Subject: Bag melter for our laminating lines

Hello,

We build laminating lines for door and panel makers. We need a floor-standing bag melter to go with them: it melts reactive polyurethane adhesive from its foil bag and pumps it into a heated hose. We expect to take 100 a year.

Each bag holds a 20 kg block up to 300 mm tall and is made for a 282 mm bore. The adhesive cures with moisture, so room air must stay away from it while it melts. It is used at up to 190 °C and should be ready 45 minutes after a cold start. One person loads the bag, no higher than 1,000 mm from the floor. We want 9 L of melt in reserve for bag changes.

The line draws a steady 10 to 280 cm³ a minute at up to 80 bar. The hose has an M16 x 1.5 end and is rated for 120 bar. Operators must be able to change the pressure limit from outside, while running. Hose and gun each need 230 V, up to 1 kW, controlled by a Pt100.

The machine may cover 750 x 1,200 mm of floor and stand 1,700 mm high. Both sides are free, and there is a 1 m aisle behind for service. It must weigh under 250 kg and ride on a hand pallet truck (forks 85 mm high, 540 mm wide). Halls reach 35 °C and offer a 400 V three-phase 32 A socket with neutral, and air at 6 bar.

One person must be able to open the reservoir for cleaning without tools, with all lines connected. Nothing may be driven down while the machine is open for loading. EN 60204-1 applies.

Your fabrication and machine shop has no injection moulds or press dies, and its drills hold a bore true to about ten diameters.

Regards

**Design reasoning**

## What the brief fixes

The bag needs a 282 mm tube, deeper than 300 mm. Full draw is 280 cm³/min, about 5.1 g/s; heating that by 170 K takes 5.1 × 2 J/gK × 170 = 1.7 kW. The worst loads are full air pressure on whatever presses the bag, 96 bar in the melt passages, and the top folded open for cleaning.

## Four choices that shape the machine

| Question | Chosen | Alternative | Why it loses |
|---|---|---|---|
| Getting a bag under the press | Cylinder on a swing arm, 1,522 mm high | Cylinder that lifts straight up | 300 mm more lift and a 300 mm longer cylinder: 2,122 mm against 1,700 |
| Opening the reservoir | Top hinged at the rear | Lift-off top | About 75 kg for one person |
| Heating a 350 mm wide plate | Short cartridges from both sides | Cartridges right across | 350/16 = 22 diameters; the shop holds ten |
| Limiting pressure | Needle held by air | Spring valve | 96 bar on an 8 mm seat needs 483 N, set by a screw on the hot block inside the housing |

## Pressing the bag

The guide tube has a 282 mm bore and is 400 mm deep; its mouth is at 890 mm. An 80 mm cylinder with 400 mm stroke presses with 5,027 mm² × 0.3 MPa = 1.5 kN at 3 bar, and 3.0 kN at 6 bar. It stops the platen 4 mm above the melt plate. Raised, the platen clears the deck by 4 mm, less up to about 2 mm of sag once the arm leaves its latch, and swings 100 degrees.

The arm is held at both ends, by a pivot column and a notched latch post. At 3.0 kN its moment is 275 N m. Across the cylinder's 45 mm hole, 55 x 12 mm of steel remain, so the stress is 208 MPa, and about 290 at the hole's edge; S355 yields at 355. The notch's roof takes the thrust and the sprung pin only locates. Column and post stand on the melt plate, so the press force stays out of the frame.

A PTFE disc between two plates wipes the tube. It is 276 mm cold and grows by about 6 mm at 190 °C, so it can't be made to fit cold.

## Melting and reserve

The melt plate is 40 mm of aluminium with 80 funnelled holes of 10 mm. Eight 500 W cartridges heat it, eight of 450 W heat the reservoir and one of 400 W the filter block: 8 kW. Warming 37 kg of aluminium and 11 kg of adhesive takes 55 kJ/K × 170 K / 8 kW, about 20 minutes before losses. The reservoir is slowest: with its adhesive it takes 38 kJ/K × 170 K / 3.6 kW, about 30 minutes.

The reservoir averages 276 mm square and is 140 mm deep; less its three melting fins it holds 10.2 L. Milled from solid it would start as 58 kg of aluminium. I cast it in sand, with 1.5 degrees of draft, and machine the faces.

## Pumping at a steady rate

Two gears of module 1.5 with 20 teeth, 16 mm wide, deliver 2π × 1.5² × 20 × 16 = 4.5 cm³ a turn. At 1 to 70 rpm that is 4.5 to 315 cm³/min. At 96 bar the pump takes 9.6 MPa × 4.5 cm³ / 2π = 6.9 N m, about 10 with friction. The gearmotor could give 68, so the inverter is limited to 15 to spare the keys.

The relief valve's 32 mm piston on an 8 mm seat opens at 16 times the air pressure: 96 bar from 6. Its regulator sits on the deck. The valve branches off before the filter, so a clogged filter is relieved too.

The coupling stands 40 mm off the pump, inside a vented steel guard, because its plastic sleeve bears only about 140 °C.

## Folding open for cleaning

The side panels lift off by hand and four star screws come out. Their steel heads get nearly as hot as the plate; they need heat-proof grips, which aren't in the model yet. Melt plate, tube, deck and press then fold back 55 degrees, 19 past balance, onto a stop. Cables and air tubes loop round the hinge. The first push is about 75 kg × 9.81 × 0.213 m / 1.06 m = 150 N at the cylinder's top.

## Pieces and processes at 100 a year

| Pieces | Material | Process and what it asks |
|---|---|---|
| Frame, base plate | S235; tube 40 x 40 x 3 | Saw or laser, weld, powder coat; mitred legs |
| Cabinet, door, cover, panels | DC01, 2 mm | Laser, brake, paint; one bend radius |
| Deck, terminal boxes | Stainless 304, 2 mm | Laser, brake, left bare |
| Arm | S355 | Laser, then bore the fits |
| Latch post | S355 | Mill from bar |
| Column, bush | C45, phosphor bronze | Turn |
| Platen, wiper, backing plate | S235, PTFE, 6061 | Laser, rout, laser; countersinks drilled afterwards |
| Guide tube and flange | S235, PTFE coat | Roll, weld, coat |
| Melt plate, filter block | 6061-T6 | Mill, cross drill; straight passages |
| Reservoir | A356, PTFE coat | Sand cast, mill; draft and fillets |
| Pump plates, gears, shafts | Tool steel O1 | Machine, harden, grind |
| Relief valve body, needle | 42CrMo4, O1 | Turn, ream |
| Stand-offs | Stainless 304 | Turn |
| Bezel, knob | PA12 | Print, turn; no mould |

Cylinders, gearmotor, coupling, heaters, sensors, switchgear, seals, hinges and locks are bought, and the pieces take their standard faces.

## Order of assembly

1. Weld and coat the frame.
2. Build the pump. Bolt filter block and pump under the reservoir, add stand-offs and base plate, and set this on the frame.
3. Fit coupling and gearmotor; align the motor before tightening its feet.
4. Fit the melt plate with column and post, then tube, hinge plates, heaters and terminal boxes.
5. Screw on the wired cabinet, then end panel, side panels, deck and end hood.
6. Lower arm, cylinder and platen onto the column.
7. Hang cover and door; connect and test.

## Check against the brief

| Target | Verdict |
|---|---|
| 282 mm bag, 300 mm block | Met: 282 bore, 400 deep |
| Air kept out | Missed: the platen's four vents stay open, and the wiper is 3 mm clear all round until hot |
| 190 °C, ready in 45 min | To be tested; 30 min before losses, set by the reservoir |
| Loading below 1,000 mm | Met: 890 |
| 9 L reserve | Met: 10.2 L |
| 10 to 280 cm³/min | Pump displaces 4.5 to 315; slip at 80 bar, steadiness at 2.2 rpm and melting rate to be tested |
| 80 bar, never 120 | Not shown: the valve's areas give 96, but friction adds to it; measure the opening pressure hot |
| Limit changed from outside | Met: regulator knob on the deck |
| M16 x 1.5 hose; two 1 kW circuits | Met: 230 V, 10 A sockets |
| 750 x 1,200 x 1,700 mm | Met: 677 x 1,067 x 1,522; 745 wide as the arm swings out |
| 1 m aisle | Met: folds back 715 mm |
| Under 250 kg | Met: 224 empty |
| Pallet truck | Met: 110 high, 560 wide between the legs |
| 32 A socket, 6 bar | Met: largest zone 17.4 A, breaker 25 A |
| One-person cleaning | Missed: the 75 kg top can fall to either side of its balance point; no tools, lines stay on, effort to be tested |
| 35 °C hall | To be tested at the coupling and in the cabinet |
| No driven lowering while open | Met without faults: a limit switch breaks the lowering solenoid's feed. A stuck valve or contact isn't covered; the safety level has to be worked out |
| EN 60204-1 | To be tested: earth bonding, insulation, voltage, emergency stop |

Weak spots that stay open:

- The platen is unheated, so foil and melt can pass the wiper before it has grown. The lip seal below must stop them.
- The coupling's sleeve is estimated at 133 °C, and the estimate may be 10 °C out. It must be measured on the first machine; above 140 °C an all-metal coupling must take its place.
- The reservoir has no level probe; only the empty bag is signalled. A probe has to be added.

## A top that can fall and a platen that lets air in

The model that follows has neither of these changes yet, and both hold up its release.

- Nothing damps the top beyond its balance point, so the operator has to hold it. Dampers between frame and top, clear of the metal at 190 °C, must brake it both ways, onto the stop and onto the reservoir; their force and place have to be worked out.
- The platen needs a valve that shuts its vents once it rests on the bag and opens them to raise it, and a sprung lip seal that touches the bore cold and hot. The seal's friction takes some of the press force and has to be tested.

design.py (build123d, millimetres) builds the pieces and their assembly, and ends with product, the parts list, where each made piece names the folder of its shop programs. Its other words: bodies: what moves as one, the first standing still; joins: how the copies of a body hold; joints: a tree, each at 0 in the pose drawn; stops: copies that meet at the end of a range; couples: gears, screws, belts and cables; followers: pushed along until they touch; cables: drawn only; order: each copy with the way it comes from, and how far; show: about six seconds of the product at work; carries: the load of its use; yearly: how many are made in a year; spec: the ratings, loads, sizes and flows of such a product. Part 1 of 4:

FILE: design.py
"""Bag melter for reactive hot melt adhesive: platen press, melt tank, gear pump and control cabinet."""
from itertools import count, pairwise
from math import acos, asin, cos, degrees, hypot, pi, radians, sin, tan

from build123d import *


X, Y, Z = Vector(1, 0, 0), Vector(0, 1, 0), Vector(0, 0, 1)
CUT = Mode.SUBTRACT
PITCH = {3: 0.5, 4: 0.7, 5: 0.8, 6: 1, 8: 1.25, 10: 1.5, 16: 2, 24: 3}
FINE = 1.5  # pitch of fittings, glands and heaters
CLEAR = {3: 3.4, 4: 4.5, 5: 5.5, 6: 6.6, 8: 9, 10: 11, 16: 17.5}
WASHER = {8: (16, 1.6, 8.4), 10: (20, 2, 10.5), 16: (30, 3, 17)}  # ISO 7089
SERRATED = {4: (8, 0.5, 4.3), 6: (11, 0.8, 6.4)}  # DIN 6798, drawn flat: under screws that clamp only sheet
CLINCH, RIVET_NUT_D = {3: 4.2, 4: 5.4}, 9  # holes for self-clinching nuts and M6 rivet nuts


def corners(a, b, x=0, y=0):
    return [(x + i * a, y + j * b) for j in (-1, 1) for i in (-1, 1)]


def circle_of(radius, number, start):
    return [(radius * cos(radians(start + k * 360 / number)), radius * sin(radians(start + k * 360 / number))) for k in range(number)]


def place(origin, x_dir, z_dir):
    return Location(Plane(origin, x_dir, z_dir))


# Sheet metal: one thickness and one inside radius
T, RADIUS = 2, 2.5
BEND = T + RADIUS
LIP = 25

# Frame
TUBE, TUBE_WALL, TUBE_R = 40, 3, 5
FRAME_HALF, FRAME_FRONT, FRAME_REAR, FRAME_TOP = 320, -5, 1040, 150
RAIL_X, RAIL_Z = FRAME_HALF - TUBE / 2, FRAME_TOP - TUBE / 2
LEG_Y = (FRAME_FRONT + TUBE / 2, FRAME_REAR - TUBE / 2)
LEG_HOLE_Z, NOTCH_Z, NOTCH_H, NOTCH_DEPTH, NOTCH_R = 38, 60, 16, 7, 4
BEARER_Y, CROSS_SCREW_X = (440, 700, 940), 240
BASE_T, BASE_STUD = 5, (200, 500)
BASE_SCREWS = [(s * CROSS_SCREW_X, y) for y in BEARER_Y for s in (-1, 1)]

# Cabinet, door and console cover
HALF, CABINET_DEPTH, CABINET_TOP = 315, 330, 1260
RIDGE_Y, SLOPE, COVER_FRONT, COVER_SKIRT, GAP = 198, 21, 6.5, 22, 2
WALL_TOP = CABINET_TOP - COVER_SKIRT - GAP
FOOT_Y, SHELF_Z, BAR_TOP = (60, 270), 400, 1162
DOOR_FACE, DOOR_TOP, DOOR_BOTTOM = -22, 1186, 152
LOCKS = [(252, 245), (252, 1098)]
LOCK_FLATS = 20
SEAL_LIP, DOOR_SEAL_W, DOOR_SEAL_T, BAR_FOOT = 12, 12, 8, BAR_TOP - 36  # lips round the opening squeeze the door's foam by 2.5 mm
OPENING = HALF - LIP - BEND - 0.5
DOOR_PINS = [(-180, 1172), (180, 1172)]  # the shut door locks the cover
SLOT_COUNT, SLOT_PITCH, SLOT_W, SLOT_L, SLOT_Z = 38, 11.2, 5, 40, 269
HINGE_X, HINGE_NOTCH, DOOR_HINGE_Z = 225, (20, 17), (330, 1010)
HINGE_SCREWS, LEAF_T, KNUCKLE_R = corners(18, 11), 2.5, 4.5
DOOR_STUD, COVER_STUD = (-270, 410), (-150, CABINET_TOP - 13)
GRILLE, GRILLE_HOLE, GRILLE_AT = 105, 92, (134, 1123)
FAN_AT = (-160, 540)
SWITCH_AT, LABEL_AT, AIR_AT = (102, 678), (102, 366), (102, 318)
LABEL_SCREWS = [(-24, 0), (24, 0)]
BUTTON_HOLE, GLAND_HOLE = 22.3, 25.5  # IEC 60947-5-1 operators; M25 glands

# Electrics behind the door
PLATE_Z, PLATE_SIZE = 900, (500, 440)
PLATE_STUDS, EARTH_STUD, LUG_T, LUG_L = corners(230, 200), (190, -170), 0.8, 18
DIN_Z, DIN_SCREW_X = (110, -80), 205
SHELF_GLANDS = [(230, 120), (205, 270), (155, 270), (105, 270), (-155, 270), (-205, 270), (-255, 270), (-105, 270)]
SOCKETS, AIR_VALVES_AT = [(140, 560), (210, 560)], (-60, 640)
AIR_VALVE_SCREWS = [(-50, 0), (50, 0)]
PLUG_AT, PLUG_D = (0, 520), 70

# Console
CONTROLLER_AT, BEZEL, BEZEL_H, FACE = (-78, -104), (230, 192), 14, (200, 163)
TAPE_W, TAPE_T = 8, 0.5  # elastic tape under its rim lets the fascia grow on the bezel
KNOB_AT, KNOB_D, KNOB_HOLE, KNOB_Z, KNOB_SCREW_Z = (0, -42), 46, 14, 14.5, 3
BOARD, BOARD_R, BOARD_T, DISPLAY, DISPLAY_AT = (170, 130), 3, 1.6, (124, 44), (0, 22)
BOARD_TERMINALS = {"supply": (-66, -56), "outputs": (-29, -56), "inputs": (42, -56), "sensors": (47.5, 56), "speed": (-50, 56)}
BOARD_SCREWS, BEZEL_SCREWS = corners(78, 58) + [(10, -58), (10, 58)], corners(104, 70)
CONTROLS_AT, CONTROLS, CONTROLS_T = (182, -131), (177, 133), 0.5
LOWER_AT, SELECTOR_AT, RAISE_AT, STOP_AT = OPERATORS = corners(46.5, 35, 171.5, -138)
CONTACT_DEPTH, BUTTON_TRAVEL, STOP_TRAVEL = 20, 3, 4
STEM = CONTROLS_T + T + CONTACT_DEPTH

# Housing
DECK_Z, DECK_HALF, DECK_FRONT, DECK_REAR, DECK_SKIRT = 890, 317.5, CABINET_DEPTH + 1.5, 1038, 38
DECK_SCREWS = [(-275, DECK_Z - 22), (275, DECK_Z - 22)]
DECK_RESTS = [(x, DECK_Z - DECK_SKIRT - 3.5) for x, _ in DECK_SCREWS]
CARRIER, CARRIER_T, DECK_STUDS = (400, 330), 4, corners(180, 140)  # the guide tube carries the deck
END_HALF, END_TOP, HOOD_FOOT, HOOD_FOLD = HALF - 2 * T - BEND, 494, 489, 530
PANEL_Y, PANEL_L, PANEL_TOP, PANEL_PIN = 681, 700, 874, 240
DECK_PIN_X = HALF - BEND - LIP - 5.5
GRIP, GRIP_HOLE, GRIP_X, GRIP_Z = (92, 36), (86, 30), 257, 787
REGULATOR_Y, REGULATOR_X, BLANK_X, REGULATOR_HOLE = 388, (0, 120), (-240, -120, 240), 30.5
DECK_GROMMET, GROMMET_HOLE = (0, 500), 20

# Press
AXIS_Y, REACH, SWING, STROKE = 772, 195, 100, 400
ARM_Z, ARM_T, ARM_MID, ARM_END, ARM_SHOULDER = 966, 12, 50, 36, 363
COLUMN_D, JOURNAL_D, BUSH_SEAT, BUSH_D, BUSH_H, COLUMN_THREAD, COLUMN_TAP = 50, 32, 38, 42, 43, 26, 30
STOP_R, STOP_Z, PIN_D, PIN_L, PIN_OUT = 32, 950, 10, 40, 15
COLUMN_PIN_AT, COLUMN_PIN_D, COLUMN_PIN_L = (16, -REACH), 6, 30
POST, POST_Y, POST_TOP, POST_CHAMFER, NOTCH_IN, PLUNGER_Y, PLUNGER_LIFT = 40, 191, 1001, 3, 27, 184, 6
NOTCH = (ARM_Z - 2, ARM_Z + ARM_T + 0.5)
NOTCH_RAMP = (10, 2)  # leads the sagging tip of the closing arm onto the notch's floor
POST_BOLTS = [(-11, 0), (11, 0)]
LATCH_Z, LATCH_STOP_X, TIP_GAP = ARM_Z + ARM_T / 2, 15, 1.5
SENSE_X, SENSE_SCREW_Z, SENSE_TRAVEL, TIP_RAMP = 1, (925, 950), 3.5, (6, 4.5)  # the tip works the limit switch in the last 5 mm of its swing
BRACKET_AT, BRACKET, BRACKET_T, BRACKET_SCREW, GLAND_Z = (-24, 75), 44, 8, 15, 23
CYLINDER_BOLTS, CYLINDER_L, CAP_L, SPACER_D, SPACER_L = corners(36, 36), 528, 43, 17, 12  # ISO 15552, bore 80
NOSE_D, NOSE_L = 45, 33  # its spigot centres the cylinder in the arm
CYLINDER_Z = ARM_Z + ARM_T + SPACER_L
PLATEN_Z, PLATEN_D, PLATEN_T, WIPER_D, WIPER_T, THRUST_T, PLATEN_SINK = 894, 268, 8, 276, 12, 4, 18  # at 190 C the wiper has grown to the bore
WIPER_LEAD, PLUNGER_SLOT = 2, (10, 6.5)
PLATEN_SCREWS, PLATEN_VENTS = circle_of(120, 8, 13), circle_of(42.5, 4, 13)
WIPER_HOLE, WIPER_HOLES = 12, circle_of(118.5, 8, 13)  # they centre the cold wiper on its screws and let it grow

# Guide tube, melt plate and reservoir
BORE, GUIDE_T, FLANGE_D, FLANGE_T, RIM_D, RIM_T = 282, 3, 336, 8, 298, T
FLANGE_SCREWS = circle_of(158, 8, 22.5)
MELT_Z, MELT_T, MELT = 490, 40, (350, 450)
MELT_HOLE, MELT_FUNNEL = 10, 18
MELT_HOLES = [(22 * i, s * y) for y in (11, 49, 69, 108) for s in (-1, 1) for i in range(-5, 6) if hypot(22 * i, y) < 130]
CLAMPS, CLAMP_TURNS, BLEEDS = corners(110, 162), 15, [(-128, -128), (128, 128)]
MELT_EARTH, TANK_EARTH = (120, 205), (60, -120)
TILT, TILT_Y, TILT_Z = 55, 213, -28  # for cleaning, plate, tube, deck and press fold back, 19 degrees past their balance
QUADRANT_T, QUADRANT_R, STAY_R, QUADRANT_SCREW_Y, SHOULDER_D, SHOULDER_L, TILT_PLAY = 10, 82.5, 66, (80, 135), 12, 12, 0.5
TILT_BOLTS = [(TILT_Y, TILT_Z), (TILT_Y - STAY_R, TILT_Z)]
TANK_Z, TANK_H, TANK_FLOOR, TANK_IN, TANK_OUT, TANK_RIM, DRAFT = 275, 175, 35, 280, 312, 20, 1.5
FIN_X, FIN_H, PAD_X, PAD_H = (-20, 30, 80), 60, 150, 40
CORD, GROOVE_W, GROOVE_DEPTH, GUIDE_SEAL_D, TANK_SEAL, TANK_SEAL_R = 3, 3.8, 2.3, 298, 294, 32
HEATER_Y, HEATER_D, CUT_OUT_Y, BOX, BOX_DEPTH, BOX_SCREW = (-88, -30, 30, 88), 16, 58, (216, 37), 60, 122
PLATE_HEATER_L, TANK_HEATER_L = 160, 130
BOX_GLANDS, LID_TAB, LID_SCREW_Z = {20: (-80, 38), 12: (25, 38)}, 26, 44
STANDOFFS, STANDOFF_D, STANDOFF_WALL = corners(125, 125), 20, 4
STANDOFF_L = TANK_Z - FRAME_TOP - BASE_T

# Filter block, relief valve and pump
BLOCK_AT, BLOCK = (-60, -30), (110, 150, 80)
PUMP_Z = TANK_Z - BLOCK[2] / 2
BLOCK_BOLTS, INLET_AT, RETURN_AT = corners(46, 35.5, 0, 53.5), (0, 30), (-30, 40)
PORT, PORT_D, HOSE_X, CROSS_Y, FILTER_L, WASHER_T = 14, 10, 35, 110, 70, 1.5
BLOCK_HEATER_AT, BLOCK_SENSOR_AT, BLOCK_CUT_OUT_AT, BLOCK_EARTH = (-22, 22), (22, 22), (-57, 29), (-57, -20)
PORT_SEAL, INLET_SEAL, PORT_GROOVE_W, PORT_GROOVE_DEPTH = 17, 23, 2.8, 1.5
THREAD_L, FILTER_HEX, FILTER_HEAD, FILTER_SPIGOT, FILTER_D, FILTER_SEAT, FILTER_WASHER_T = 14, 32, 12, 10, 17, 8, 2
VALVE_HEX, VALVE_NECK, VALVE_HEAD, VALVE_L, VALVE_NOSE, SEAT_D, SEAT_DEPTH, NEEDLE_D, NEEDLE_LIFT = 55, 8, 24, 43, 16, 8, 31, 10, 4
VALVE_SCREWS, VALVE_CYLINDER_L, ROD_OUT = corners(16.25, 16.25), 49, 7 + NEEDLE_LIFT  # ISO 21287, bore 32: drawn in, the rod stands out 7
VALVE_SPACER_D, VALVE_SPACER_L = 10, 30  # an open gap keeps the cylinder near 120 C and lets a leak drip off
VALVE_FACE = VALVE_HEAD + VALVE_SPACER_L
NEEDLE_TOP, NEEDLE_SEAL_Z, NOSE_SEAL_Z = VALVE_FACE - ROD_OUT, -6, -38
NEEDLE_TIP_D, NEEDLE_TIP_L = 8.6, 7  # the slim tip leaves the cross holes open, so that the melt lifts on the seat's area only
MODULE, TEETH, GEAR_W, BACKLASH, SHAFT_D, KEY = 1.5, 20, 16, 0.15, 12, 4  # 4.5 cm3 a turn; DIN 6885 keys
GEAR_X, TIP_D = MODULE * TEETH / 2, MODULE * (TEETH + 2)
POCKET_D = TIP_D + 0.1
PUMP_PLATE, PLATE_T, JOURNAL_L = (84, 78), 20, 13
PUMP_SCREWS, PUMP_DOWELS, SEAL_SCREWS = corners(30, 27), [(0, -29), (0, 29)], circle_of(16, 3, 0)
PUMP_FACE, SEAL_D, SEAL_L, SEAL_ROOM = 2 * PLATE_T + GEAR_W, 22, 7, 9
DRAIN, DRAIN_W, DRAIN_DEPTH, DRAIN_AT, DRAIN_D = [(-GEAR_X, 0), (0, PORT - 2), (GEAR_X, 0)], 3, 1, (7.7, 5.8), 2.5
TRAP_RELIEFS = [((0, s * 3.6), (0, s * (PORT - 2))) for s in (-1, 1)]  # their tips end where the teeth close a pocket
SHAFT_END, GEAR_KEY, COUPLING_KEY = 122, (PLATE_T + GEAR_W / 2, 12), (110, 16)
COUPLING_Z, COUPLING_L, MOTOR_Z, MOTOR_FEET = 96, 66, 168, (20, 100)  # a length of bare shaft keeps the pump's heat from the coupling's sleeve
COUPLING_SCREW_Z = (8, COUPLING_L - 8)
GUARD_D, GUARD_BORE, GUARD_L, GUARD_NECK, GUARD_FLOOR = 60, 56, MOTOR_Z - PUMP_FACE - 2, 42, 12
GUARD_VENT_D, GUARD_VENT_Z, GUARD_VENT_COUNT = 10, (19, 32), 12
MOTOR_X, MOTOR_Y = BLOCK_AT[0] + GEAR_X, AXIS_Y + BLOCK_AT[1] - MOTOR_Z
MOTOR_SCREWS = [(MOTOR_X + s * 66, MOTOR_Y - along) for along in MOTOR_FEET for s in (-1, 1)]

# Faces that carry pieces: z points out of the face
FLIP = Rot(180, 0, 0)
RIGHT, LEFT = place((HALF, 0, 0), Y, X), place((-HALF, 0, 0), -Y, -X)
BACK, HOOD = place((0, CABINET_DEPTH, 0), -X, Y), place((0, DECK_REAR - T, 0), -X, Y)
END = HOOD * Pos(0, 0, -T - 0.5)
DOOR, COVER, DECK = place((0, DOOR_FACE, 0), X, -Y), Pos(0, RIDGE_Y, CABINET_TOP), Pos(0, 0, DECK_Z)
SLANT = Rot(SLOPE, 0, 0)
CONSOLE = COVER * SLANT
CONTROLLER = CONSOLE * Pos(CONTROLLER_AT)
MOUNT = place((0, CABINET_DEPTH - 2 * T - 5.2, PLATE_Z), X, -Y)
PANELS = [RIGHT * Pos(PANEL_Y, 0), LEFT * Pos(-PANEL_Y, 0)]
DOOR_HINGES = [place((-HALF, -GAP / 2, z), Z, -X) for z in DOOR_HINGE_Z]
COVER_HINGES = [BACK * Pos(s * HINGE_X, WALL_TOP + GAP / 2) * Rot(0, 0, 180) for s in (-1, 1)]
AXIS, PIVOT = Pos(0, AXIS_Y), Pos(0, AXIS_Y - REACH)
ARM, LATCH = PIVOT * Pos(0, 0, ARM_Z), AXIS * Pos(0, POST_Y)
COLUMN = PIVOT * Pos(0, 0, MELT_Z) * Rot(0, 0, SWING - 90 + degrees(asin(PIN_D / STOP_R)))
BRACKET_FACE = place((BRACKET_AT[0] - BRACKET_T / 2, BRACKET_AT[1], ARM_T), -Y, -X)
MELT_SIDES, TANK_SIDES = [[place((s * x, 0, z), Y * s, X * s) for s in (1, -1)] for x, z in [(MELT[0] / 2, -MELT_T / 2), (PAD_X, TANK_FLOOR / 2)]]
TILT_SEATS, QUADRANT_SEATS = [[place((s * MELT[0] / 2, y, z), Y, X * s) for s in (1, -1) for y, z in points]
                              for points in (TILT_BOLTS, [(y, TANK_H - TANK_RIM / 2) for y in QUADRANT_SCREW_Y])]
MELT_PLATE, TANK = AXIS * Pos(0, 0, MELT_Z), AXIS * Pos(0, 0, TANK_Z)
COLUMN_STOP, COLUMN_PIN = place((COLUMN_D / 2, 0, STOP_Z - MELT_Z), Y, X), MELT_PLATE * Pos(COLUMN_PIN_AT)
BOXES = [face for plate, tank in zip(MELT_SIDES, TANK_SIDES) for face in (MELT_PLATE * plate, TANK * tank)]
BOX_FLOOR, LID_SEATS = place((0, -BOX[1] / 2, 0), X, -Y), [place((s * BOX[0] / 2, 0, LID_SCREW_Z), Y, X * s) for s in (-1, 1)]
BLOCK_FRONT, BLOCK_REAR, BLOCK_TOP = place((0, 0, 0), X, -Y), place((0, BLOCK[1], 0), -X, Y), Pos(0, 0, BLOCK[2] / 2)
FILTER_PORT, HOSE_PORT = BLOCK_REAR * Pos(0, -PORT), BLOCK_REAR * Pos(-HOSE_X, -PORT)
VALVE_PORT, PLUG_PORT = place((-BLOCK[0] / 2, RETURN_AT[1], -PORT), Z, -X), place((BLOCK[0] / 2, CROSS_Y, -PORT), Y, X)
FILTER_BLOCK = AXIS * Pos(*BLOCK_AT, PUMP_Z)
PUMP, VALVE = FILTER_BLOCK * BLOCK_FRONT, FILTER_BLOCK * VALVE_PORT * Pos(0, 0, WASHER_T)
DRIVE, IDLER = PUMP * Pos(GEAR_X, 0), PUMP * Pos(-GEAR_X, 0) * Rot(0, 0, 180 / TEETH)


# Features
def block(x, y, z, mode=Mode.ADD):
    with Locations((x[0], y[0], z[0])):
        Box(x[1] - x[0], y[1] - y[0], z[1] - z[0], align=Align.MIN, mode=mode)


def slab(size, z0, z1, radius=0, mode=Mode.ADD, taper=0):
    with BuildPart() as feature:
        with BuildSketch(Plane.XY.offset(z0)):
            RectangleRounded(*size, radius) if radius else Rectangle(*size)
        extrude(amount=z1 - z0, taper=taper)
    add(feature.part, mode=mode)


def turned(profile, mode=Mode.ADD):
    """A body of revolution about z from (diameter, z) corners."""
    with BuildPart() as feature:
        with BuildSketch(Plane.XZ):
            Polygon([(d / 2, z) for d, z in profile], align=None)
        revolve(axis=Axis.Z)
    add(feature.part, mode=mode)


def rod(d, z0, z1, bore=0, mode=Mode.ADD):
    turned([(bore, z0), (d, z0), (d, z1), (bore, z1)], mode)


def hexagon(across, z0, z1, mode=Mode.ADD):
    with BuildPart() as feature:
        with BuildSketch(Plane.XY.offset(z0)):
            RegularPolygon(across / 2, 6, major_radius=False)
        extrude(amount=z1 - z0)
    add(feature.part, mode=mode)


def track(side, radius, width, z0, z1):
    """A groove round a square with round corners."""
    with BuildSketch(Plane.XY.offset(z0)) as ring:
        RectangleRounded(side + width, side + width, radius + width / 2)
        RectangleRounded(side - width, side - width, radius - width / 2, mode=CUT)
    extrude(ring.sketch, z1 - z0, mode=CUT)


def holes(d, points, depth=T, on=Pos()):
    with Locations([on * Pos(p) for p in points]):
        rod(d, -depth, 0, mode=CUT)


def drilled(d, points, depth, on=Pos()):
    with Locations([on * Pos(p) for p in points]):
        turned([(0, 0), (d, 0), (d, -depth), (0, -depth - 0.3 * d)], CUT)


def tapped(d, points, depth, on=Pos(), pitch=None):
    pitch = pitch or PITCH[d]
    drilled(round(d - pitch, 1), points, depth + 2 * pitch, on)
    holes(d, points, depth, on)


def windows(size, points, radius=1, on=Pos()):
    with Locations([on * Pos(p) for p in points]):
        slab(size, -T, 0, radius, CUT)


def keyed_holes(points, on=Pos()):
    """IEC 60947-5-1 holes, with the notch that keeps an operator from turning."""
    holes(BUTTON_HOLE, points, on=on)
    windows((3.2, 6), points, 0.5, on * Pos(0, 10))


def flange(start, end, *folds, on=Pos()):
    """Folds (angle, straight length) on an edge of a sheet; the sheet lies left of the edge, below z = 0."""
    along = Vector(end) - Vector(start)
    edge = on * place(Vector(start) + along / 2 - Z * T / 2, along, along.cross(Z))
    for angle, straight in folds:
        side = 1 if angle > 0 else -1
        centre = edge * Pos(0, -side * (RADIUS + T / 2))
        revolve(Face.make_rect(along.length, T, Plane(edge)), Axis(centre.position, Plane(centre).x_dir * side), abs(angle))
        edge = centre * Rot(angle, 0, 0) * Pos(0, side * (RADIUS + T / 2))
        extrude(Face.make_rect(along.length, T, Plane(edge)), straight, Plane(edge).z_dir)
        edge = edge * Pos(0, 0, straight)


def tray(x, y, depth):
    """A sheet with four flanges, by its outside sizes."""
    x, y = (x[0] + BEND, x[1] - BEND), (y[0] + BEND, y[1] - BEND)
    block(x, y, (-T, 0))
    outline = [(x[0], y[0]), (x[1], y[0]), (x[1], y[1]), (x[0], y[1])]
    for k in range(4):
        flange(outline[k - 1], outline[k], (90, depth - BEND))


def frame_tube(length, mitres=()):
    """Square tube along x from 0; a mitre keeps the top face long."""
    with BuildSketch(Plane.YZ) as section:
        RectangleRounded(TUBE, TUBE, TUBE_R)
        RectangleRounded(TUBE - 2 * TUBE_WALL, TUBE - 2 * TUBE_WALL, TUBE_R - TUBE_WALL, mode=CUT)
    extrude(section.sketch, length)
    for end in mitres:
        inward = -1 if end else 1
        split(bisect_by=Plane((end + inward * TUBE / 2, 0, 0), z_dir=(inward, 0, 1)))


# Frame
def make_leg():
    with BuildPart() as leg:
        frame_tube(FRAME_TOP, [FRAME_TOP])
        holes(8.5, [(LEG_HOLE_Z, 0)], TUBE, place((0, TUBE / 2, 0), X, Y))
        with Locations([(NOTCH_Z, s * TUBE / 2) for s in (-1, 1)]):
            slab((NOTCH_H, 2 * NOTCH_DEPTH + 2), -TUBE / 2, NOTCH_DEPTH - TUBE / 2, NOTCH_R, CUT)
    return leg.part

def make_side_rail():
    with BuildPart() as rail:
        frame_tube(FRAME_REAR - FRAME_FRONT, [0, FRAME_REAR - FRAME_FRONT])
        holes(RIVET_NUT_D, [(y - FRAME_FRONT, 0, TUBE / 2) for y in (*FOOT_Y, PANEL_Y - PANEL_PIN, PANEL_Y + PANEL_PIN)], TUBE_WALL)
    return rail.part


def make_cross_rail():
    with BuildPart() as rail:
        frame_tube(2 * (FRAME_HALF - TUBE))
        holes(RIVET_NUT_D, [(FRAME_HALF - TUBE + s * CROSS_SCREW_X, 0, TUBE / 2) for s in (-1, 1)], TUBE_WALL)
    return rail.part

def make_base_plate():
    with BuildPart() as plate:
        with Locations((0, (BEARER_Y[0] + BEARER_Y[-1]) / 2)):
            slab((2 * CROSS_SCREW_X + TUBE, BEARER_Y[-1] - BEARER_Y[0] + TUBE), -BASE_T, 0, 8)
        holes(CLEAR[6], BASE_SCREWS, BASE_T)
        holes(CLEAR[10], STANDOFFS, BASE_T, AXIS)
        holes(CLEAR[8], MOTOR_SCREWS, BASE_T)
        holes(6, [BASE_STUD], BASE_T)
        holes(18, BLOCK_BOLTS, BASE_T, AXIS * Pos(BLOCK_AT))  # the filter block's screws come out downward
    return plate.part


# Cabinet
def make_wall():
    """The folded side of the cabinet, before its holes."""
    inset = COVER_SKIRT + GAP + BEND
    ridge = Vector(RIDGE_Y + inset * tan(radians(SLOPE / 2)), WALL_TOP - BEND)
    down = -X.rotate(Axis.Z, SLOPE)
    front = ridge + down * (ridge.X - BEND) / cos(radians(SLOPE))
    rear, foot = CABINET_DEPTH - T - BEND, FRAME_TOP + BEND
    with BuildPart() as wall:
        with BuildSketch():
            Polygon((BEND, foot), (rear, foot), (rear, ridge.Y), ridge, front, align=None)
        extrude(amount=-T)
        flange((BEND, foot), (rear, foot), (90, LIP))
        flange((rear, foot), (rear, ridge.Y), (90, LIP - BEND))
        flange((rear, ridge.Y), ridge + X * 2, (90, 12))
        flange(ridge + down * 2, front - down * 4, (90, 12))
        flange(front, (BEND, foot + 3), (90, LIP - BEND), (-90, SEAL_LIP))
        holes(CLEAR[6], [(y, RAIL_X - HALF) for y in FOOT_Y], on=place((0, FRAME_TOP, 0), X, -Y))
    return wall.part


def make_right_wall():
    with BuildPart() as wall:
        add(make_wall())
        windows((GRILLE_HOLE, GRILLE_HOLE), [GRILLE_AT])
        keyed_holes([SWITCH_AT])
        holes(14.5, [AIR_AT])
        holes(CLINCH[3], LABEL_SCREWS, on=Pos(LABEL_AT))
    return wall.part


def make_left_wall():
    with BuildPart() as wall:
        add(make_wall().mirror(Plane.YZ))
        windows((GRILLE_HOLE, GRILLE_HOLE), [FAN_AT])
        for hinge in DOOR_HINGES:
            holes(CLINCH[4], HINGE_SCREWS[2:], on=LEFT.inverse() * hinge)
    return wall.part


def make_back_wall():
    with BuildPart() as wall:
        block((BEND - HALF, HALF - BEND), (SHELF_Z - LIP, WALL_TOP), (-T, 0))
        holes(6, PLATE_STUDS, on=Pos(0, PLATE_Z))
        holes(6, DECK_RESTS)
        holes(GLAND_HOLE, SOCKETS)
        holes(CLINCH[4], AIR_VALVE_SCREWS, on=Pos(AIR_VALVES_AT))
        for hinge in COVER_HINGES:
            holes(CLINCH[4], HINGE_SCREWS[2:], on=BACK.inverse() * hinge)
    return wall.part


def make_shelf():
    side, rear = HALF - T - BEND, CABINET_DEPTH - T - BEND
    with BuildPart() as shelf:
        block((-side, side), (BEND, rear), (-T, 0))
        flange((-OPENING, BEND), (OPENING, BEND), (90, LIP - BEND), (-90, SEAL_LIP))
        for edge in [((side, BEND), (side, rear)), ((OPENING, rear), (-OPENING, rear)), ((-side, rear), (-side, BEND))]:
            flange(*edge, (90, LIP - BEND))
        holes(GLAND_HOLE, SHELF_GLANDS)
    return shelf.part


def make_front_bar():
    with BuildPart() as bar:
        block((7 - HALF, HALF - 7), (BAR_FOOT, BAR_TOP - 12), (-T, 0))
        flange((-OPENING, BAR_FOOT), (OPENING, BAR_FOOT), (-90, SEAL_LIP + T))
        block((LIP - HALF, HALF - LIP), (BAR_TOP - 12, BAR_TOP - BEND), (-T, 0))
        flange((HALF - LIP, BAR_TOP - BEND), (LIP - HALF, BAR_TOP - BEND), (90, 18))
    return bar.part


def make_mounting_plate():
    with BuildPart() as plate:
        slab(PLATE_SIZE, -T, 0, 5)
        holes(CLEAR[6], PLATE_STUDS)
        holes(6, [EARTH_STUD])
        holes(CLINCH[4], [(s * DIN_SCREW_X, z) for z in DIN_Z for s in (-1, 1)])
    return plate.part


def make_door():
    with BuildPart() as door:
        tray((-HALF, HALF), (DOOR_BOTTOM, DOOR_TOP), -DOOR_FACE - GAP)
        with BuildSketch():
            with Locations((0, SLOT_Z)), GridLocations(SLOT_PITCH, SLOT_L + 3, SLOT_COUNT, 2):
                Rectangle(SLOT_W, SLOT_L)
        extrude(amount=-T, mode=CUT)
        for lock in LOCKS:
            with BuildSketch(), Locations(lock):
                Circle(BUTTON_HOLE / 2)
                Rectangle(LOCK_FLATS + 0.3, 2 * BUTTON_HOLE, mode=Mode.INTERSECT)
            extrude(amount=-T, mode=CUT)
        holes(6, [DOOR_STUD])
        for hinge in DOOR_HINGES:
            holes(CLINCH[4], HINGE_SCREWS[:2], on=DOOR.inverse() * hinge)
    return door.part


def make_cover():
    side, rear = HALF - BEND, CABINET_DEPTH - RIDGE_Y - BEND
    ridge, nose = BEND * tan(radians(SLOPE / 2)), BEND * tan(radians(45 - SLOPE / 2))
    slant = (RIDGE_Y - COVER_FRONT) / cos(radians(SLOPE))
    drop = CABINET_TOP - slant * sin(radians(SLOPE)) - BAR_TOP
    skirt = (90, COVER_SKIRT - BEND)
    outer, inner = HINGE_X + HINGE_NOTCH[0] / 2, HINGE_X - HINGE_NOTCH[0] / 2
    with BuildPart() as cover:
        block((-side, side), (ridge, rear), (-T, 0))
        flange((-side, ridge), (side, ridge), (SLOPE, slant - ridge - nose), (90 - SLOPE, drop - nose))
        for start, end in [(side, outer), (inner, -inner), (-outer, -side)]:
            flange((start, rear), (end, rear), skirt)
        windows((HINGE_NOTCH[0], 2 * (HINGE_NOTCH[1] - BEND)), [(-HINGE_X, rear), (HINGE_X, rear)])
        for s in (1, -1):
            flange(*[(s * side, ridge + 1), (s * side, rear)][::s], skirt)
            flange(*[(s * side, nose - slant), (s * side, -ridge - 1)][::s], skirt, on=SLANT)
        with Locations(Rot(SLOPE / 2, 0, 0)):  # mitre between the skirts
            block((-HALF, HALF), (-0.5, 0.5), (-2 * COVER_SKIRT, -BEND), CUT)
        windows((BOARD[0] + 10, BOARD[1] + 10), [CONTROLLER_AT], 3, SLANT)
        holes(CLEAR[4], BEZEL_SCREWS, on=SLANT * Pos(CONTROLLER_AT))
        keyed_holes(OPERATORS, on=SLANT)
        windows((20, 11), DOOR_PINS, 3, COVER.inverse() * place((0, COVER_FRONT, 0), X, -Y))
        holes(6, [COVER_STUD], on=COVER.inverse() * BACK)
        for hinge in COVER_HINGES:
            holes(CLINCH[4], HINGE_SCREWS[:2], on=COVER.inverse() * hinge)
    return cover.part


def make_control_plate():
    with BuildPart() as plate:
        with Locations(CONTROLS_AT):
            slab(CONTROLS, -CONTROLS_T, 0, 1)
        keyed_holes(OPERATORS)
    return plate.part


def make_bezel():
    ledge = BEZEL_H - T - 1
    with BuildPart() as bezel:
        slab(BEZEL, 0, BEZEL_H, 24)
        chamfer(bezel.edges().group_by(Axis.Z)[-1], 6)
        fillet(bezel.edges().group_by(Axis.Z)[-1], 4)
        slab((FACE[0] + 1.2, FACE[1] + 1.2), ledge - TAPE_T, BEZEL_H, 6.6, CUT)
        slab([size - 2 * TAPE_W - 1 for size in FACE], ledge - TAPE_T, ledge, 2)
        slab((BOARD[0] + 12, BOARD[1] + 12), 0, ledge - T, 4, CUT)
        windows((DISPLAY[0] + 2, DISPLAY[1] + 2), [DISPLAY_AT], on=Pos(0, 0, ledge))
        holes(KNOB_HOLE, [KNOB_AT], on=Pos(0, 0, ledge))
        with Locations([(x * 1.08, y * 1.1) for x, y in BOARD_SCREWS]):
            slab((24, 24), 0, ledge - T, 4)
        holes(2.3, BOARD_SCREWS, ledge, Pos(0, 0, ledge))
        holes(3.3, BEZEL_SCREWS, 12, FLIP)
    return bezel.part


def make_fascia():
    with BuildPart() as face:
        slab(FACE, -T, 0, 6)
        holes(KNOB_HOLE, [KNOB_AT])
    return face.part


def make_knob():
    with BuildPart() as knob:
        turned([(0, -4), (12, -4), (12, 0), (KNOB_D, 0), (KNOB_D, 2), (KNOB_D - 4, 4), (37, 4), (35, 7), (0, 7)])
        with Locations((-5, -9, 15)):
            Sphere(10, mode=CUT)
        rod(6.2, -4, 5.7, mode=CUT)  # 6 mm flatted encoder shaft
        with Locations(place((0, 0, KNOB_SCREW_Z), X, Y)):  # grub screw
            turned([(0, 0), (2.5, 0), (2.5, 10), (3.4, 10), (3.4, KNOB_D / 2), (0, KNOB_D / 2)], CUT)
    return knob.part


def make_board():
    with BuildPart() as board:
        slab(BOARD, 0, BOARD_T, BOARD_R)
        holes(3.2, BOARD_SCREWS, BOARD_T, Pos(0, 0, BOARD_T))
        holes(2.8, [(KNOB_AT[0], s * 5.6 - KNOB_AT[1]) for s in (-1, 1)], BOARD_T, Pos(0, 0, BOARD_T))  # encoder lugs
    return board.part


# Housing
def make_deck():
    side, front, rear = DECK_HALF - BEND, DECK_FRONT + BEND, DECK_REAR - BEND
    with BuildPart() as deck:
        block((-side, side), (front, rear), (-T, 0))
        for edge in [((3 - side, front), (side - 3, front)), ((side, front), (side, rear)), ((side, rear), (-side, rear)), ((-side, rear), (-side, front))]:
            flange(*edge, (90, DECK_SKIRT - BEND))
        holes(RIM_D + 4, [(0, AXIS_Y)])
        holes(COLUMN_D + 6, [(0, AXIS_Y - REACH)])
        windows((POST + 8, 72), [(0, AXIS_Y + POST_Y + 13)], 4)
        holes(REGULATOR_HOLE, [(x, REGULATOR_Y) for x in REGULATOR_X + BLANK_X])
        holes(GROMMET_HOLE, [DECK_GROMMET])
        with BuildSketch():
            with Locations((0, 443)), GridLocations(0, 10, 1, 3), GridLocations(68, 0, 6, 1):
                Rectangle(62, 5)
        extrude(amount=-T, mode=CUT)
        holes(CLEAR[4], DECK_SCREWS, on=DECK.inverse() * HOOD * Pos(0, 0, T))
    return deck.part


def make_deck_carrier():
    with BuildPart() as carrier:
        slab(CARRIER, -CARRIER_T, 0, 10)
        holes(BORE + 2 * GUIDE_T + 0.2, [(0, 0)], CARRIER_T)
        holes(CLEAR[10], DECK_STUDS, CARRIER_T)
    return carrier.part


def make_side_panel():
    half, foot, top = PANEL_L / 2, FRAME_TOP + BEND, PANEL_TOP - BEND
    with BuildPart() as panel:
        block((-half, half), (foot, top), (-T, 0))
        flange((LIP - half, foot), (half - LIP, foot), (90, LIP))
        flange((half - LIP, top), (LIP - half, top), (90, LIP))
        windows(GRIP_HOLE, [(-GRIP_X, GRIP_Z), (GRIP_X, GRIP_Z)])
        holes(12, [(s * PANEL_PIN, RAIL_X - HALF) for s in (-1, 1)], on=place((0, FRAME_TOP, 0), X, -Y))
    return panel.part


def make_end_panel():
    foot = FRAME_TOP + BEND
    with BuildPart() as panel:
        block((-END_HALF, END_HALF), (foot, END_TOP), (-T, 0))
        for s in (1, -1):
            flange(*[(s * END_HALF, foot), (s * END_HALF, END_TOP)][::s], (90, 18))
            flange(*[(s * 130, foot), (s * (FRAME_HALF - TUBE), foot)][::s], (90, LIP))
        windows((110, 220), [(-70, foot), (50, foot)], 30)  # hoses, and a spanner for the filter screw
        holes(CLEAR[6], [(s * CROSS_SCREW_X, LEG_Y[1] - END.position.Y) for s in (-1, 1)], on=place((0, FRAME_TOP, 0), X, -Y))
    return panel.part


def make_end_hood():
    """Hangs from the deck, laps over the end panel and folds back with the press"""
    top = DECK_Z - BEND - 1
    with BuildPart() as hood:
        block((-END_HALF, END_HALF), (HOOD_FOOT, top), (-T, 0))
        for s in (1, -1):
            flange(*[(s * END_HALF, HOOD_FOLD), (s * END_HALF, top)][::s], (90, 18))
        holes(CLINCH[4], DECK_SCREWS)
    return hood.part


# Press
COLUMN_SHOULDER = ARM_Z - 0.5 - MELT_Z
JOURNAL_TOP = ARM_Z + BUSH_H + 0.2 - MELT_Z
COLUMN_TOP = JOURNAL_TOP + COLUMN_THREAD
COLUMN_PROFILE = [(20, COLUMN_TOP), (24, COLUMN_TOP - 2), (24, JOURNAL_TOP), (JOURNAL_D - 1, JOURNAL_TOP), (JOURNAL_D - 0.1, JOURNAL_TOP - 0.5),
                  (JOURNAL_D - 0.1, COLUMN_SHOULDER), (COLUMN_D - 2, COLUMN_SHOULDER), (COLUMN_D, COLUMN_SHOULDER - 1)]
COLUMN_RELIEF = (19.6, JOURNAL_TOP, JOURNAL_TOP + 5)
BUSH_PROFILE = [(BUSH_SEAT - 1, -0.5), (BUSH_SEAT + 0.08, 0.5), (BUSH_SEAT + 0.08, ARM_T), (BUSH_D, ARM_T), (BUSH_D, BUSH_H)]


def make_column():
    with BuildPart() as column:
        turned([(0, COLUMN_TOP), *COLUMN_PROFILE, (COLUMN_D, 0), (0, 0)])
        rod(COLUMN_D, *COLUMN_RELIEF[1:], COLUMN_RELIEF[0], CUT)
        tapped(16, [(0, 0)], COLUMN_TAP, FLIP)
        holes(PIN_D, [(0, 0)], COLUMN_D, COLUMN_STOP)  # through, so that the stop pin can be driven out
        drilled(COLUMN_PIN_D, [(0, 0)], COLUMN_PIN_L / 2 + 1, COLUMN.inverse() * COLUMN_PIN * FLIP)
    return column.part


def make_bush():
    with BuildPart() as bush:
        turned([(JOURNAL_D + 1.6, -0.5), *BUSH_PROFILE, (JOURNAL_D, BUSH_H), (JOURNAL_D, 0.3)])
    return bush.part


def make_arm():
    tail, tip, stop = -6, REACH + POST_Y - POST / 2 + NOTCH_IN - TIP_GAP, LATCH_STOP_X - 7
    top = Pos(0, 0, ARM_T)
    with BuildPart() as arm:
        with BuildSketch() as outline:
            with BuildLine():
                ThreePointArc((-ARM_END, tail), (0, tail - ARM_END), (ARM_END, tail))
                for s in (-1, 1):
                    ThreePointArc((s * ARM_END, tail), (s * ARM_MID, (tail + ARM_SHOULDER) / 2), (s * ARM_END, ARM_SHOULDER))
                Polyline((ARM_END, ARM_SHOULDER), (stop, ARM_SHOULDER), (stop, tip - TIP_RAMP[1]), (stop - TIP_RAMP[0], tip), (-POST / 2, tip),
                         (-POST / 2, ARM_SHOULDER), (-ARM_END, ARM_SHOULDER))
            make_face()
            fillet(outline.vertices().filter_by(lambda v: v.Y > REACH), 2)
        extrude(amount=ARM_T)
        holes(BUSH_SEAT, [(0, 0)], ARM_T, top)
        holes(NOSE_D, [(0, REACH)], ARM_T, top)
        holes(CLEAR[10], CYLINDER_BOLTS, ARM_T, top * Pos(0, REACH))
        holes(CLEAR[4], corners(BRACKET_AT[0], BRACKET_SCREW, 0, BRACKET_AT[1]), ARM_T, top)
        holes(PIN_D, [(0, -STOP_R)], ARM_T, top)
        with BuildSketch(), Locations((0, REACH + PLUNGER_Y + 0.75)):  # the hot melt plate moves post and plunger 1.5 mm outward
            SlotOverall(*PLUNGER_SLOT, rotation=90)
        extrude(amount=ARM_T, mode=CUT)
    return arm.part


def make_post():
    rear = place((0, POST / 2, 0), X, Y) * Rot(0, 0, 180)
    with BuildPart() as post:
        slab((POST, POST), MELT_Z, POST_TOP)
        chamfer(post.edges().filter_by(Axis.Z).group_by(Axis.Y)[0], POST_CHAMFER)
        block((-POST / 2, POST / 2), (-POST / 2, NOTCH_IN - POST / 2), NOTCH, CUT)
        with BuildSketch(Plane.XZ.offset(POST / 2)), Locations((-POST / 2, NOTCH[0])):
            Polygon((0, 0), (0, -NOTCH_RAMP[1]), (NOTCH_RAMP[0], 0), align=None)
        extrude(amount=-NOTCH_IN, mode=CUT)
        holes(12, [(0, PLUNGER_Y - POST_Y, POST_TOP)], POST_TOP - NOTCH[1])
        holes(CLEAR[8], [(-SENSE_X, LATCH_Z)], POST - NOTCH_IN, rear)
        holes(CLEAR[4], [(-LATCH_STOP_X, LATCH_Z)], POST - NOTCH_IN, rear)
        tapped(4, [(-SENSE_X, z) for z in SENSE_SCREW_Z], 10, rear)
        tapped(10, POST_BOLTS, 23, Pos(0, 0, MELT_Z) * FLIP)
    return post.part


def make_latch_stop():
    with BuildPart() as stop:
        block((-5, 5), (-20, 0), (-6, 6))
        tapped(4, [(0, 0)], 8.5, place((0, 0, 0), X, Y))
        holes(4, [(-15.5, 0)], 10, place((5, 0, 0), Y, X))
    return stop.part


def make_bracket():
    with BuildPart() as bracket:
        block((-BRACKET / 2, BRACKET / 2), (0, BRACKET), (-BRACKET_T, 0))
        chamfer(bracket.edges().filter_by(Axis.Z).group_by(Axis.Y)[-1], 7)
        holes(GLAND_HOLE, [(0, GLAND_Z)], BRACKET_T)
        tapped(4, [(s * BRACKET_SCREW, -BRACKET_T / 2) for s in (-1, 1)], 10, place((0, 0, 0), X, -Y))
    return bracket.part


def make_ring(d, thickness, bore=0):
    with BuildPart() as ring:
        rod(d, 0, thickness, bore)
    return ring.part


def make_spacer():
    return make_ring(SPACER_D, SPACER_L, CLEAR[10])


def make_thrust_washer():
    return make_ring(62, THRUST_T, 20.5)


def make_platen():
    with BuildPart() as platen:
        rod(PLATEN_D, -PLATEN_T, 0, 22)
        holes(CLEAR[8], PLATEN_SCREWS + PLATEN_VENTS, PLATEN_T)
    return platen.part

def make_wiper():
    with BuildPart() as wiper:
        rod(WIPER_D, -WIPER_T, 0, 42)
        chamfer(wiper.faces().sort_by(Axis.Z)[0].outer_wire().edges(), WIPER_LEAD)  # leads it into the tube
        holes(WIPER_HOLE, WIPER_HOLES + PLATEN_VENTS, WIPER_T)
    return wiper.part


def make_backing_plate():
    with BuildPart() as plate:
        rod(PLATEN_D, 0, PLATEN_T)
        with Locations([Pos(p) * FLIP for p in PLATEN_SCREWS]):
            CounterSinkHole(CLEAR[8] / 2, PLATEN_SINK / 2, PLATEN_T, 90)
        holes(10, PLATEN_VENTS, PLATEN_T, Pos(0, 0, PLATEN_T))
    return plate.part

# Melt section
def make_guide_tube():
    return make_ring(BORE + 2 * GUIDE_T, DECK_Z - MELT_Z, BORE)


def make_guide_flange():
    with BuildPart() as ring:
        rod(FLANGE_D, -FLANGE_T, 0, BORE + 2 * GUIDE_T + 0.2)
        holes(CLEAR[6], FLANGE_SCREWS, FLANGE_T)
    return ring.part


def make_guide_rim():
    return make_ring(RIM_D, RIM_T, BORE + 2 * GUIDE_T + 0.2)


def heater_bores(sides, length):
    """Short cartridges go in from both sides, so that each bore is drilled and reamed in one pass."""
    for side in sides:
        tapped(20, [(y, 0) for y in HEATER_Y], 14, side, FINE)
        drilled(HEATER_D, [(y, 0) for y in HEATER_Y], length + 2, side)
        tapped(4, [(s * y, 0) for y in (CUT_OUT_Y, BOX_SCREW) for s in (-1, 1)], 10, side)
    tapped(8, [(0, 0)], 12, sides[0])
    drilled(5, [(0, 0)], 42, sides[0])


def make_melt_plate():
    with BuildPart() as plate:
        slab(MELT, -MELT_T, 0, 5)
        with Locations(MELT_HOLES):
            CounterSinkHole(MELT_HOLE / 2, MELT_FUNNEL / 2, MELT_T, 90)
        rod(GUIDE_SEAL_D + GROOVE_W, -GROOVE_DEPTH, 0, GUIDE_SEAL_D - GROOVE_W, CUT)
        tapped(6, FLANGE_SCREWS + [MELT_EARTH], 14)
        tapped(8, BLEEDS, 19)
        holes(6.8, BLEEDS, MELT_T)
        holes(CLEAR[10], CLAMPS, MELT_T)
        holes(CLEAR[16], [(0, -REACH)], MELT_T)
        holes(COLUMN_PIN_D, [COLUMN_PIN_AT], COLUMN_PIN_L / 2)
        holes(CLEAR[10], POST_BOLTS, MELT_T, Pos(0, POST_Y))
        heater_bores(MELT_SIDES, PLATE_HEATER_L)
        for seat in TILT_SEATS:
            tapped(10, [(0, 0)], 19, seat)
    return plate.part


def make_quadrant():
    """Hinge and stay of the melt plate, drawn about the pivot: the second bolt runs to the end of the slot."""
    screws = [(y - TILT_Y, -MELT_T - TANK_RIM / 2 - TILT_Z) for y in QUADRANT_SCREW_Y]
    (x, y), hub, horn = screws[0], 16, Vector(-QUADRANT_R, 0).rotate(Axis.Z, -TILT - 11)
    with BuildPart() as quadrant:
        with BuildSketch() as outline:
            with BuildLine():
                Polyline((-QUADRANT_R, 0), (-QUADRANT_R, y + 10), (x - 12, y + 10), (x - 12, y - 14), (-10, y - 14), (hub, -10), (hub, 10), horn)
                RadiusArc(horn, (-QUADRANT_R, 0), -QUADRANT_R)
            make_face()
            fillet(outline.vertices().filter_by(lambda v: abs(v.Y) > 1), 4)
            with BuildLine(mode=Mode.PRIVATE) as swing:
                CenterArc((0, 0), STAY_R, 181, degrees(TILT_PLAY / 2 / STAY_R) - TILT - 1)
            SlotArc(swing.edge(), SHOULDER_D + TILT_PLAY, mode=CUT)
        extrude(amount=-QUADRANT_T)
        holes(SHOULDER_D + TILT_PLAY, [(0, 0)], QUADRANT_T)
        holes(CLEAR[8], screws, QUADRANT_T)
    return quadrant.part


def make_tub():
    """The reservoir as cast, without its machining stock. The melting aid is cast in as three fins"""
    neck = TANK_H - TANK_RIM
    with BuildPart() as tub:
        slab((MELT[0], MELT[0]), neck, TANK_H, 12)
        slab((TANK_OUT, TANK_OUT), neck, 0, 20, taper=DRAFT)
        fillet(tub.faces().filter_by(Plane.XY).sort_by(Axis.Z)[1].inner_wires()[0].edges(), 4)
        slab((TANK_IN, TANK_IN), TANK_H, TANK_FLOOR, 25, CUT, DRAFT)
        with Locations([(x, 0) for x in FIN_X]):
            slab((14, 200), TANK_FLOOR, TANK_FLOOR + FIN_H, 6, taper=3)
        fillet(tub.faces().filter_by(Plane.XY).sort_by(Axis.Z)[1].edges(), 4)
    return tub.part


def make_reservoir():
    top, under = Pos(0, 0, TANK_H), FLIP * Pos(BLOCK_AT[0], -BLOCK_AT[1])
    with BuildPart() as tank:
        add(make_tub())
        for pad_x in [(PAD_X, TANK_OUT), (-TANK_OUT, -PAD_X)]:
            block(pad_x, (-TANK_OUT, TANK_OUT), (0, PAD_H), CUT)
        track(TANK_SEAL, TANK_SEAL_R, GROOVE_W, TANK_H - GROOVE_DEPTH, TANK_H)
        holes(10, CLAMPS, TANK_RIM + 4, top)
        for seat in QUADRANT_SEATS:
            tapped(8, [(0, 0)], 21, seat)
        tapped(6, [TANK_EARTH], 14, FLIP)
        tapped(10, STANDOFFS, 23, FLIP)
        tapped(8, [(x, -y) for x, y in BLOCK_BOLTS], 23, under)
        holes(16, [(*INLET_AT, TANK_FLOOR)], TANK_FLOOR, Pos(BLOCK_AT))
        holes(SEAT_D, [(*RETURN_AT, TANK_FLOOR)], TANK_FLOOR, Pos(BLOCK_AT))
        heater_bores(TANK_SIDES, TANK_HEATER_L)
    return tank.part


def make_standoff():
    return make_ring(STANDOFF_D, STANDOFF_L, STANDOFF_D - 2 * STANDOFF_WALL)


def make_terminal_box():
    """Floor and ends: the cables come in from below and stay when the lid is off."""
    x, low, high = BOX[0] / 2 - BEND, BEND + 2 - BOX[1] / 2, BOX[1] / 2 - BEND
    with BuildPart() as box:
        block((-x, x), (0, BOX_DEPTH - T), (-T, 0))
        for s, end in zip((-1, 1), LID_SEATS):
            flange(*[(s * x, BEND), (s * x, BOX_DEPTH - BEND)][::s], (90, BOX[1] - BEND))
            flange(*[(y, s * (BEND - LID_SCREW_Z)) for y in (low, high)][::s], (-90, 18), on=BOX_FLOOR.inverse() * end)
            holes(CLINCH[4], [(0, 0)], on=BOX_FLOOR.inverse() * end)
        holes(CLEAR[4], [(-BOX_SCREW, 0), (BOX_SCREW, 0)], on=BOX_FLOOR.inverse() * Pos(0, 0, T))
        for d, gland in BOX_GLANDS.items():
            holes(d + 0.5, [gland])
    return box.part


def make_box_lid():
    x, low, high = BOX[0] / 2 - RADIUS, -BOX[1] / 2, BOX[1] / 2 - BEND
    with BuildPart() as lid:
        block((-x, x), (low, high), (-T, 0))
        flange((x, high), (-x, high), (90, BOX_DEPTH - BEND - 0.5))
        for s, end in zip((-1, 1), LID_SEATS):
            flange(*[(s * x, low), (s * x, high)][::s], (90, LID_TAB - BEND))
            holes(CLEAR[4], [(0, 0)], on=Pos(0, 0, -BOX_DEPTH) * end * Pos(0, 0, T))
    return lid.part


# Filter block, relief valve and pump
FILTER_DEPTH = THREAD_L - FILTER_WASHER_T + FILTER_L + 2  # the cartridge is screwed to the filter screw, and its nose slides in a seat
FILTER_PROFILE = [(10, -THREAD_L - FILTER_SPIGOT), (12, 1 - THREAD_L - FILTER_SPIGOT), (12, -THREAD_L), (22, -THREAD_L), (24, 1 - THREAD_L), (24, 0)]
FILTER_RELIEFS = [(21.7, -3, 0), (9.7, -3 - THREAD_L, -THREAD_L)]
VALVE_PROFILE = [(VALVE_NOSE - 2, -VALVE_L), (VALVE_NOSE - 0.06, 1.5 - VALVE_L), (VALVE_NOSE - 0.06, -THREAD_L), (20, -THREAD_L), (22, 1 - THREAD_L), (22, 0),
                 (28, 0), (28, VALVE_NECK)]
VALVE_GROOVES = [(19.7, -3, 0), (13, NOSE_SEAL_Z - 1.5, NOSE_SEAL_Z + 1.5)]
VALVE_LEAD = [(NEEDLE_D + 1.6, VALVE_HEAD), (NEEDLE_D, VALVE_HEAD - 2.5)]  # for the needle's O-ring
NEEDLE_PROFILE = [(6.5, NEEDLE_TOP + 11), (8, NEEDLE_TOP + 10), (8, NEEDLE_TOP), (NEEDLE_D - 0.05, NEEDLE_TOP)]
NEEDLE_CONE = [(SEAT_D - 4, -2 - SEAT_DEPTH), (NEEDLE_TIP_D, (NEEDLE_TIP_D - SEAT_D) / 2 - SEAT_DEPTH),
               (NEEDLE_TIP_D, NEEDLE_TIP_L - SEAT_DEPTH), (NEEDLE_D - 0.05, NEEDLE_TIP_L + 1 - SEAT_DEPTH)]
NEEDLE_GROOVES = [(6, NEEDLE_TOP, NEEDLE_TOP + 2.5), (7.7, NEEDLE_SEAL_Z - 1.1, NEEDLE_SEAL_Z + 1.1)]
PORTS = [(0, PORT), (0, -PORT)]


def make_filter_block():
    with BuildPart() as body:
        block((-BLOCK[0] / 2, BLOCK[0] / 2), (0, BLOCK[1]), (-BLOCK[2] / 2, BLOCK[2] / 2))
        drilled(16, [INLET_AT], BLOCK[2] / 2 - PORT + 6, BLOCK_TOP)  # reservoir to pump
        drilled(PORT_D, PORTS[:1], INLET_AT[1], BLOCK_FRONT)
        drilled(PORT_D, PORTS[1:], BLOCK[1] - FILTER_DEPTH + 2, BLOCK_FRONT)  # pump to filter
        holes(FILTER_D, [(0, 0)], FILTER_DEPTH, FILTER_PORT)
        holes(22.5, [(0, 0)], FILTER_DEPTH - FILTER_SEAT, FILTER_PORT)
        holes(24, [(0, 0)], THREAD_L + 2, FILTER_PORT)
        tapped(12, [(0, 0)], 11, PLUG_PORT, FINE)  # filter to hose
        drilled(PORT_D, [(0, 0)], BLOCK[0] / 2 - 6, PLUG_PORT)
        tapped(16, [(0, 0)], THREAD_L, HOSE_PORT, FINE)
        drilled(8, [(0, 0)], BLOCK[1] - CROSS_Y, HOSE_PORT)
        holes(22, [(0, 0)], THREAD_L + 2, VALVE_PORT)  # pump to relief valve, and back to the reservoir
        drilled(20.5, [(0, 0)], 29, VALVE_PORT)
        drilled(VALVE_NOSE, [(0, 0)], VALVE_L + 1, VALVE_PORT)
        drilled(SEAT_D, [(0, 0)], BLOCK[0] / 2, VALVE_PORT)
        drilled(SEAT_D, [RETURN_AT], BLOCK[2] / 2 + PORT - 3, BLOCK_TOP)
        for seat, d in [(BLOCK_TOP * Pos(INLET_AT), INLET_SEAL), (BLOCK_TOP * Pos(RETURN_AT), PORT_SEAL)] + [(BLOCK_FRONT * Pos(p), PORT_SEAL) for p in PORTS]:
            with Locations(seat):
                rod(d + PORT_GROOVE_W, -PORT_GROOVE_DEPTH, 0, d - PORT_GROOVE_W, CUT)
        holes(CLEAR[8], BLOCK_BOLTS, BLOCK[2], BLOCK_TOP)
        tapped(8, PUMP_SCREWS, 17, BLOCK_FRONT)
        tapped(14, [BLOCK_HEATER_AT], THREAD_L, BLOCK_REAR, FINE)
        drilled(10, [BLOCK_HEATER_AT], 102, BLOCK_REAR)
        tapped(8, [BLOCK_SENSOR_AT], 12, BLOCK_REAR)
        drilled(5, [BLOCK_SENSOR_AT], 42, BLOCK_REAR)
        tapped(4, [BLOCK_CUT_OUT_AT], 10, PLUG_PORT)
        tapped(6, [BLOCK_EARTH], 14, PLUG_PORT)
    return body.part


def make_filter_screw():
    with BuildPart() as screw:
        hexagon(FILTER_HEX, 0, FILTER_HEAD)
        turned([(0, FILTER_PROFILE[0][1]), *FILTER_PROFILE, (0, 0)])
        for d, z0, z1 in FILTER_RELIEFS:
            rod(FILTER_HEX, z0, z1, d, CUT)
    return screw.part
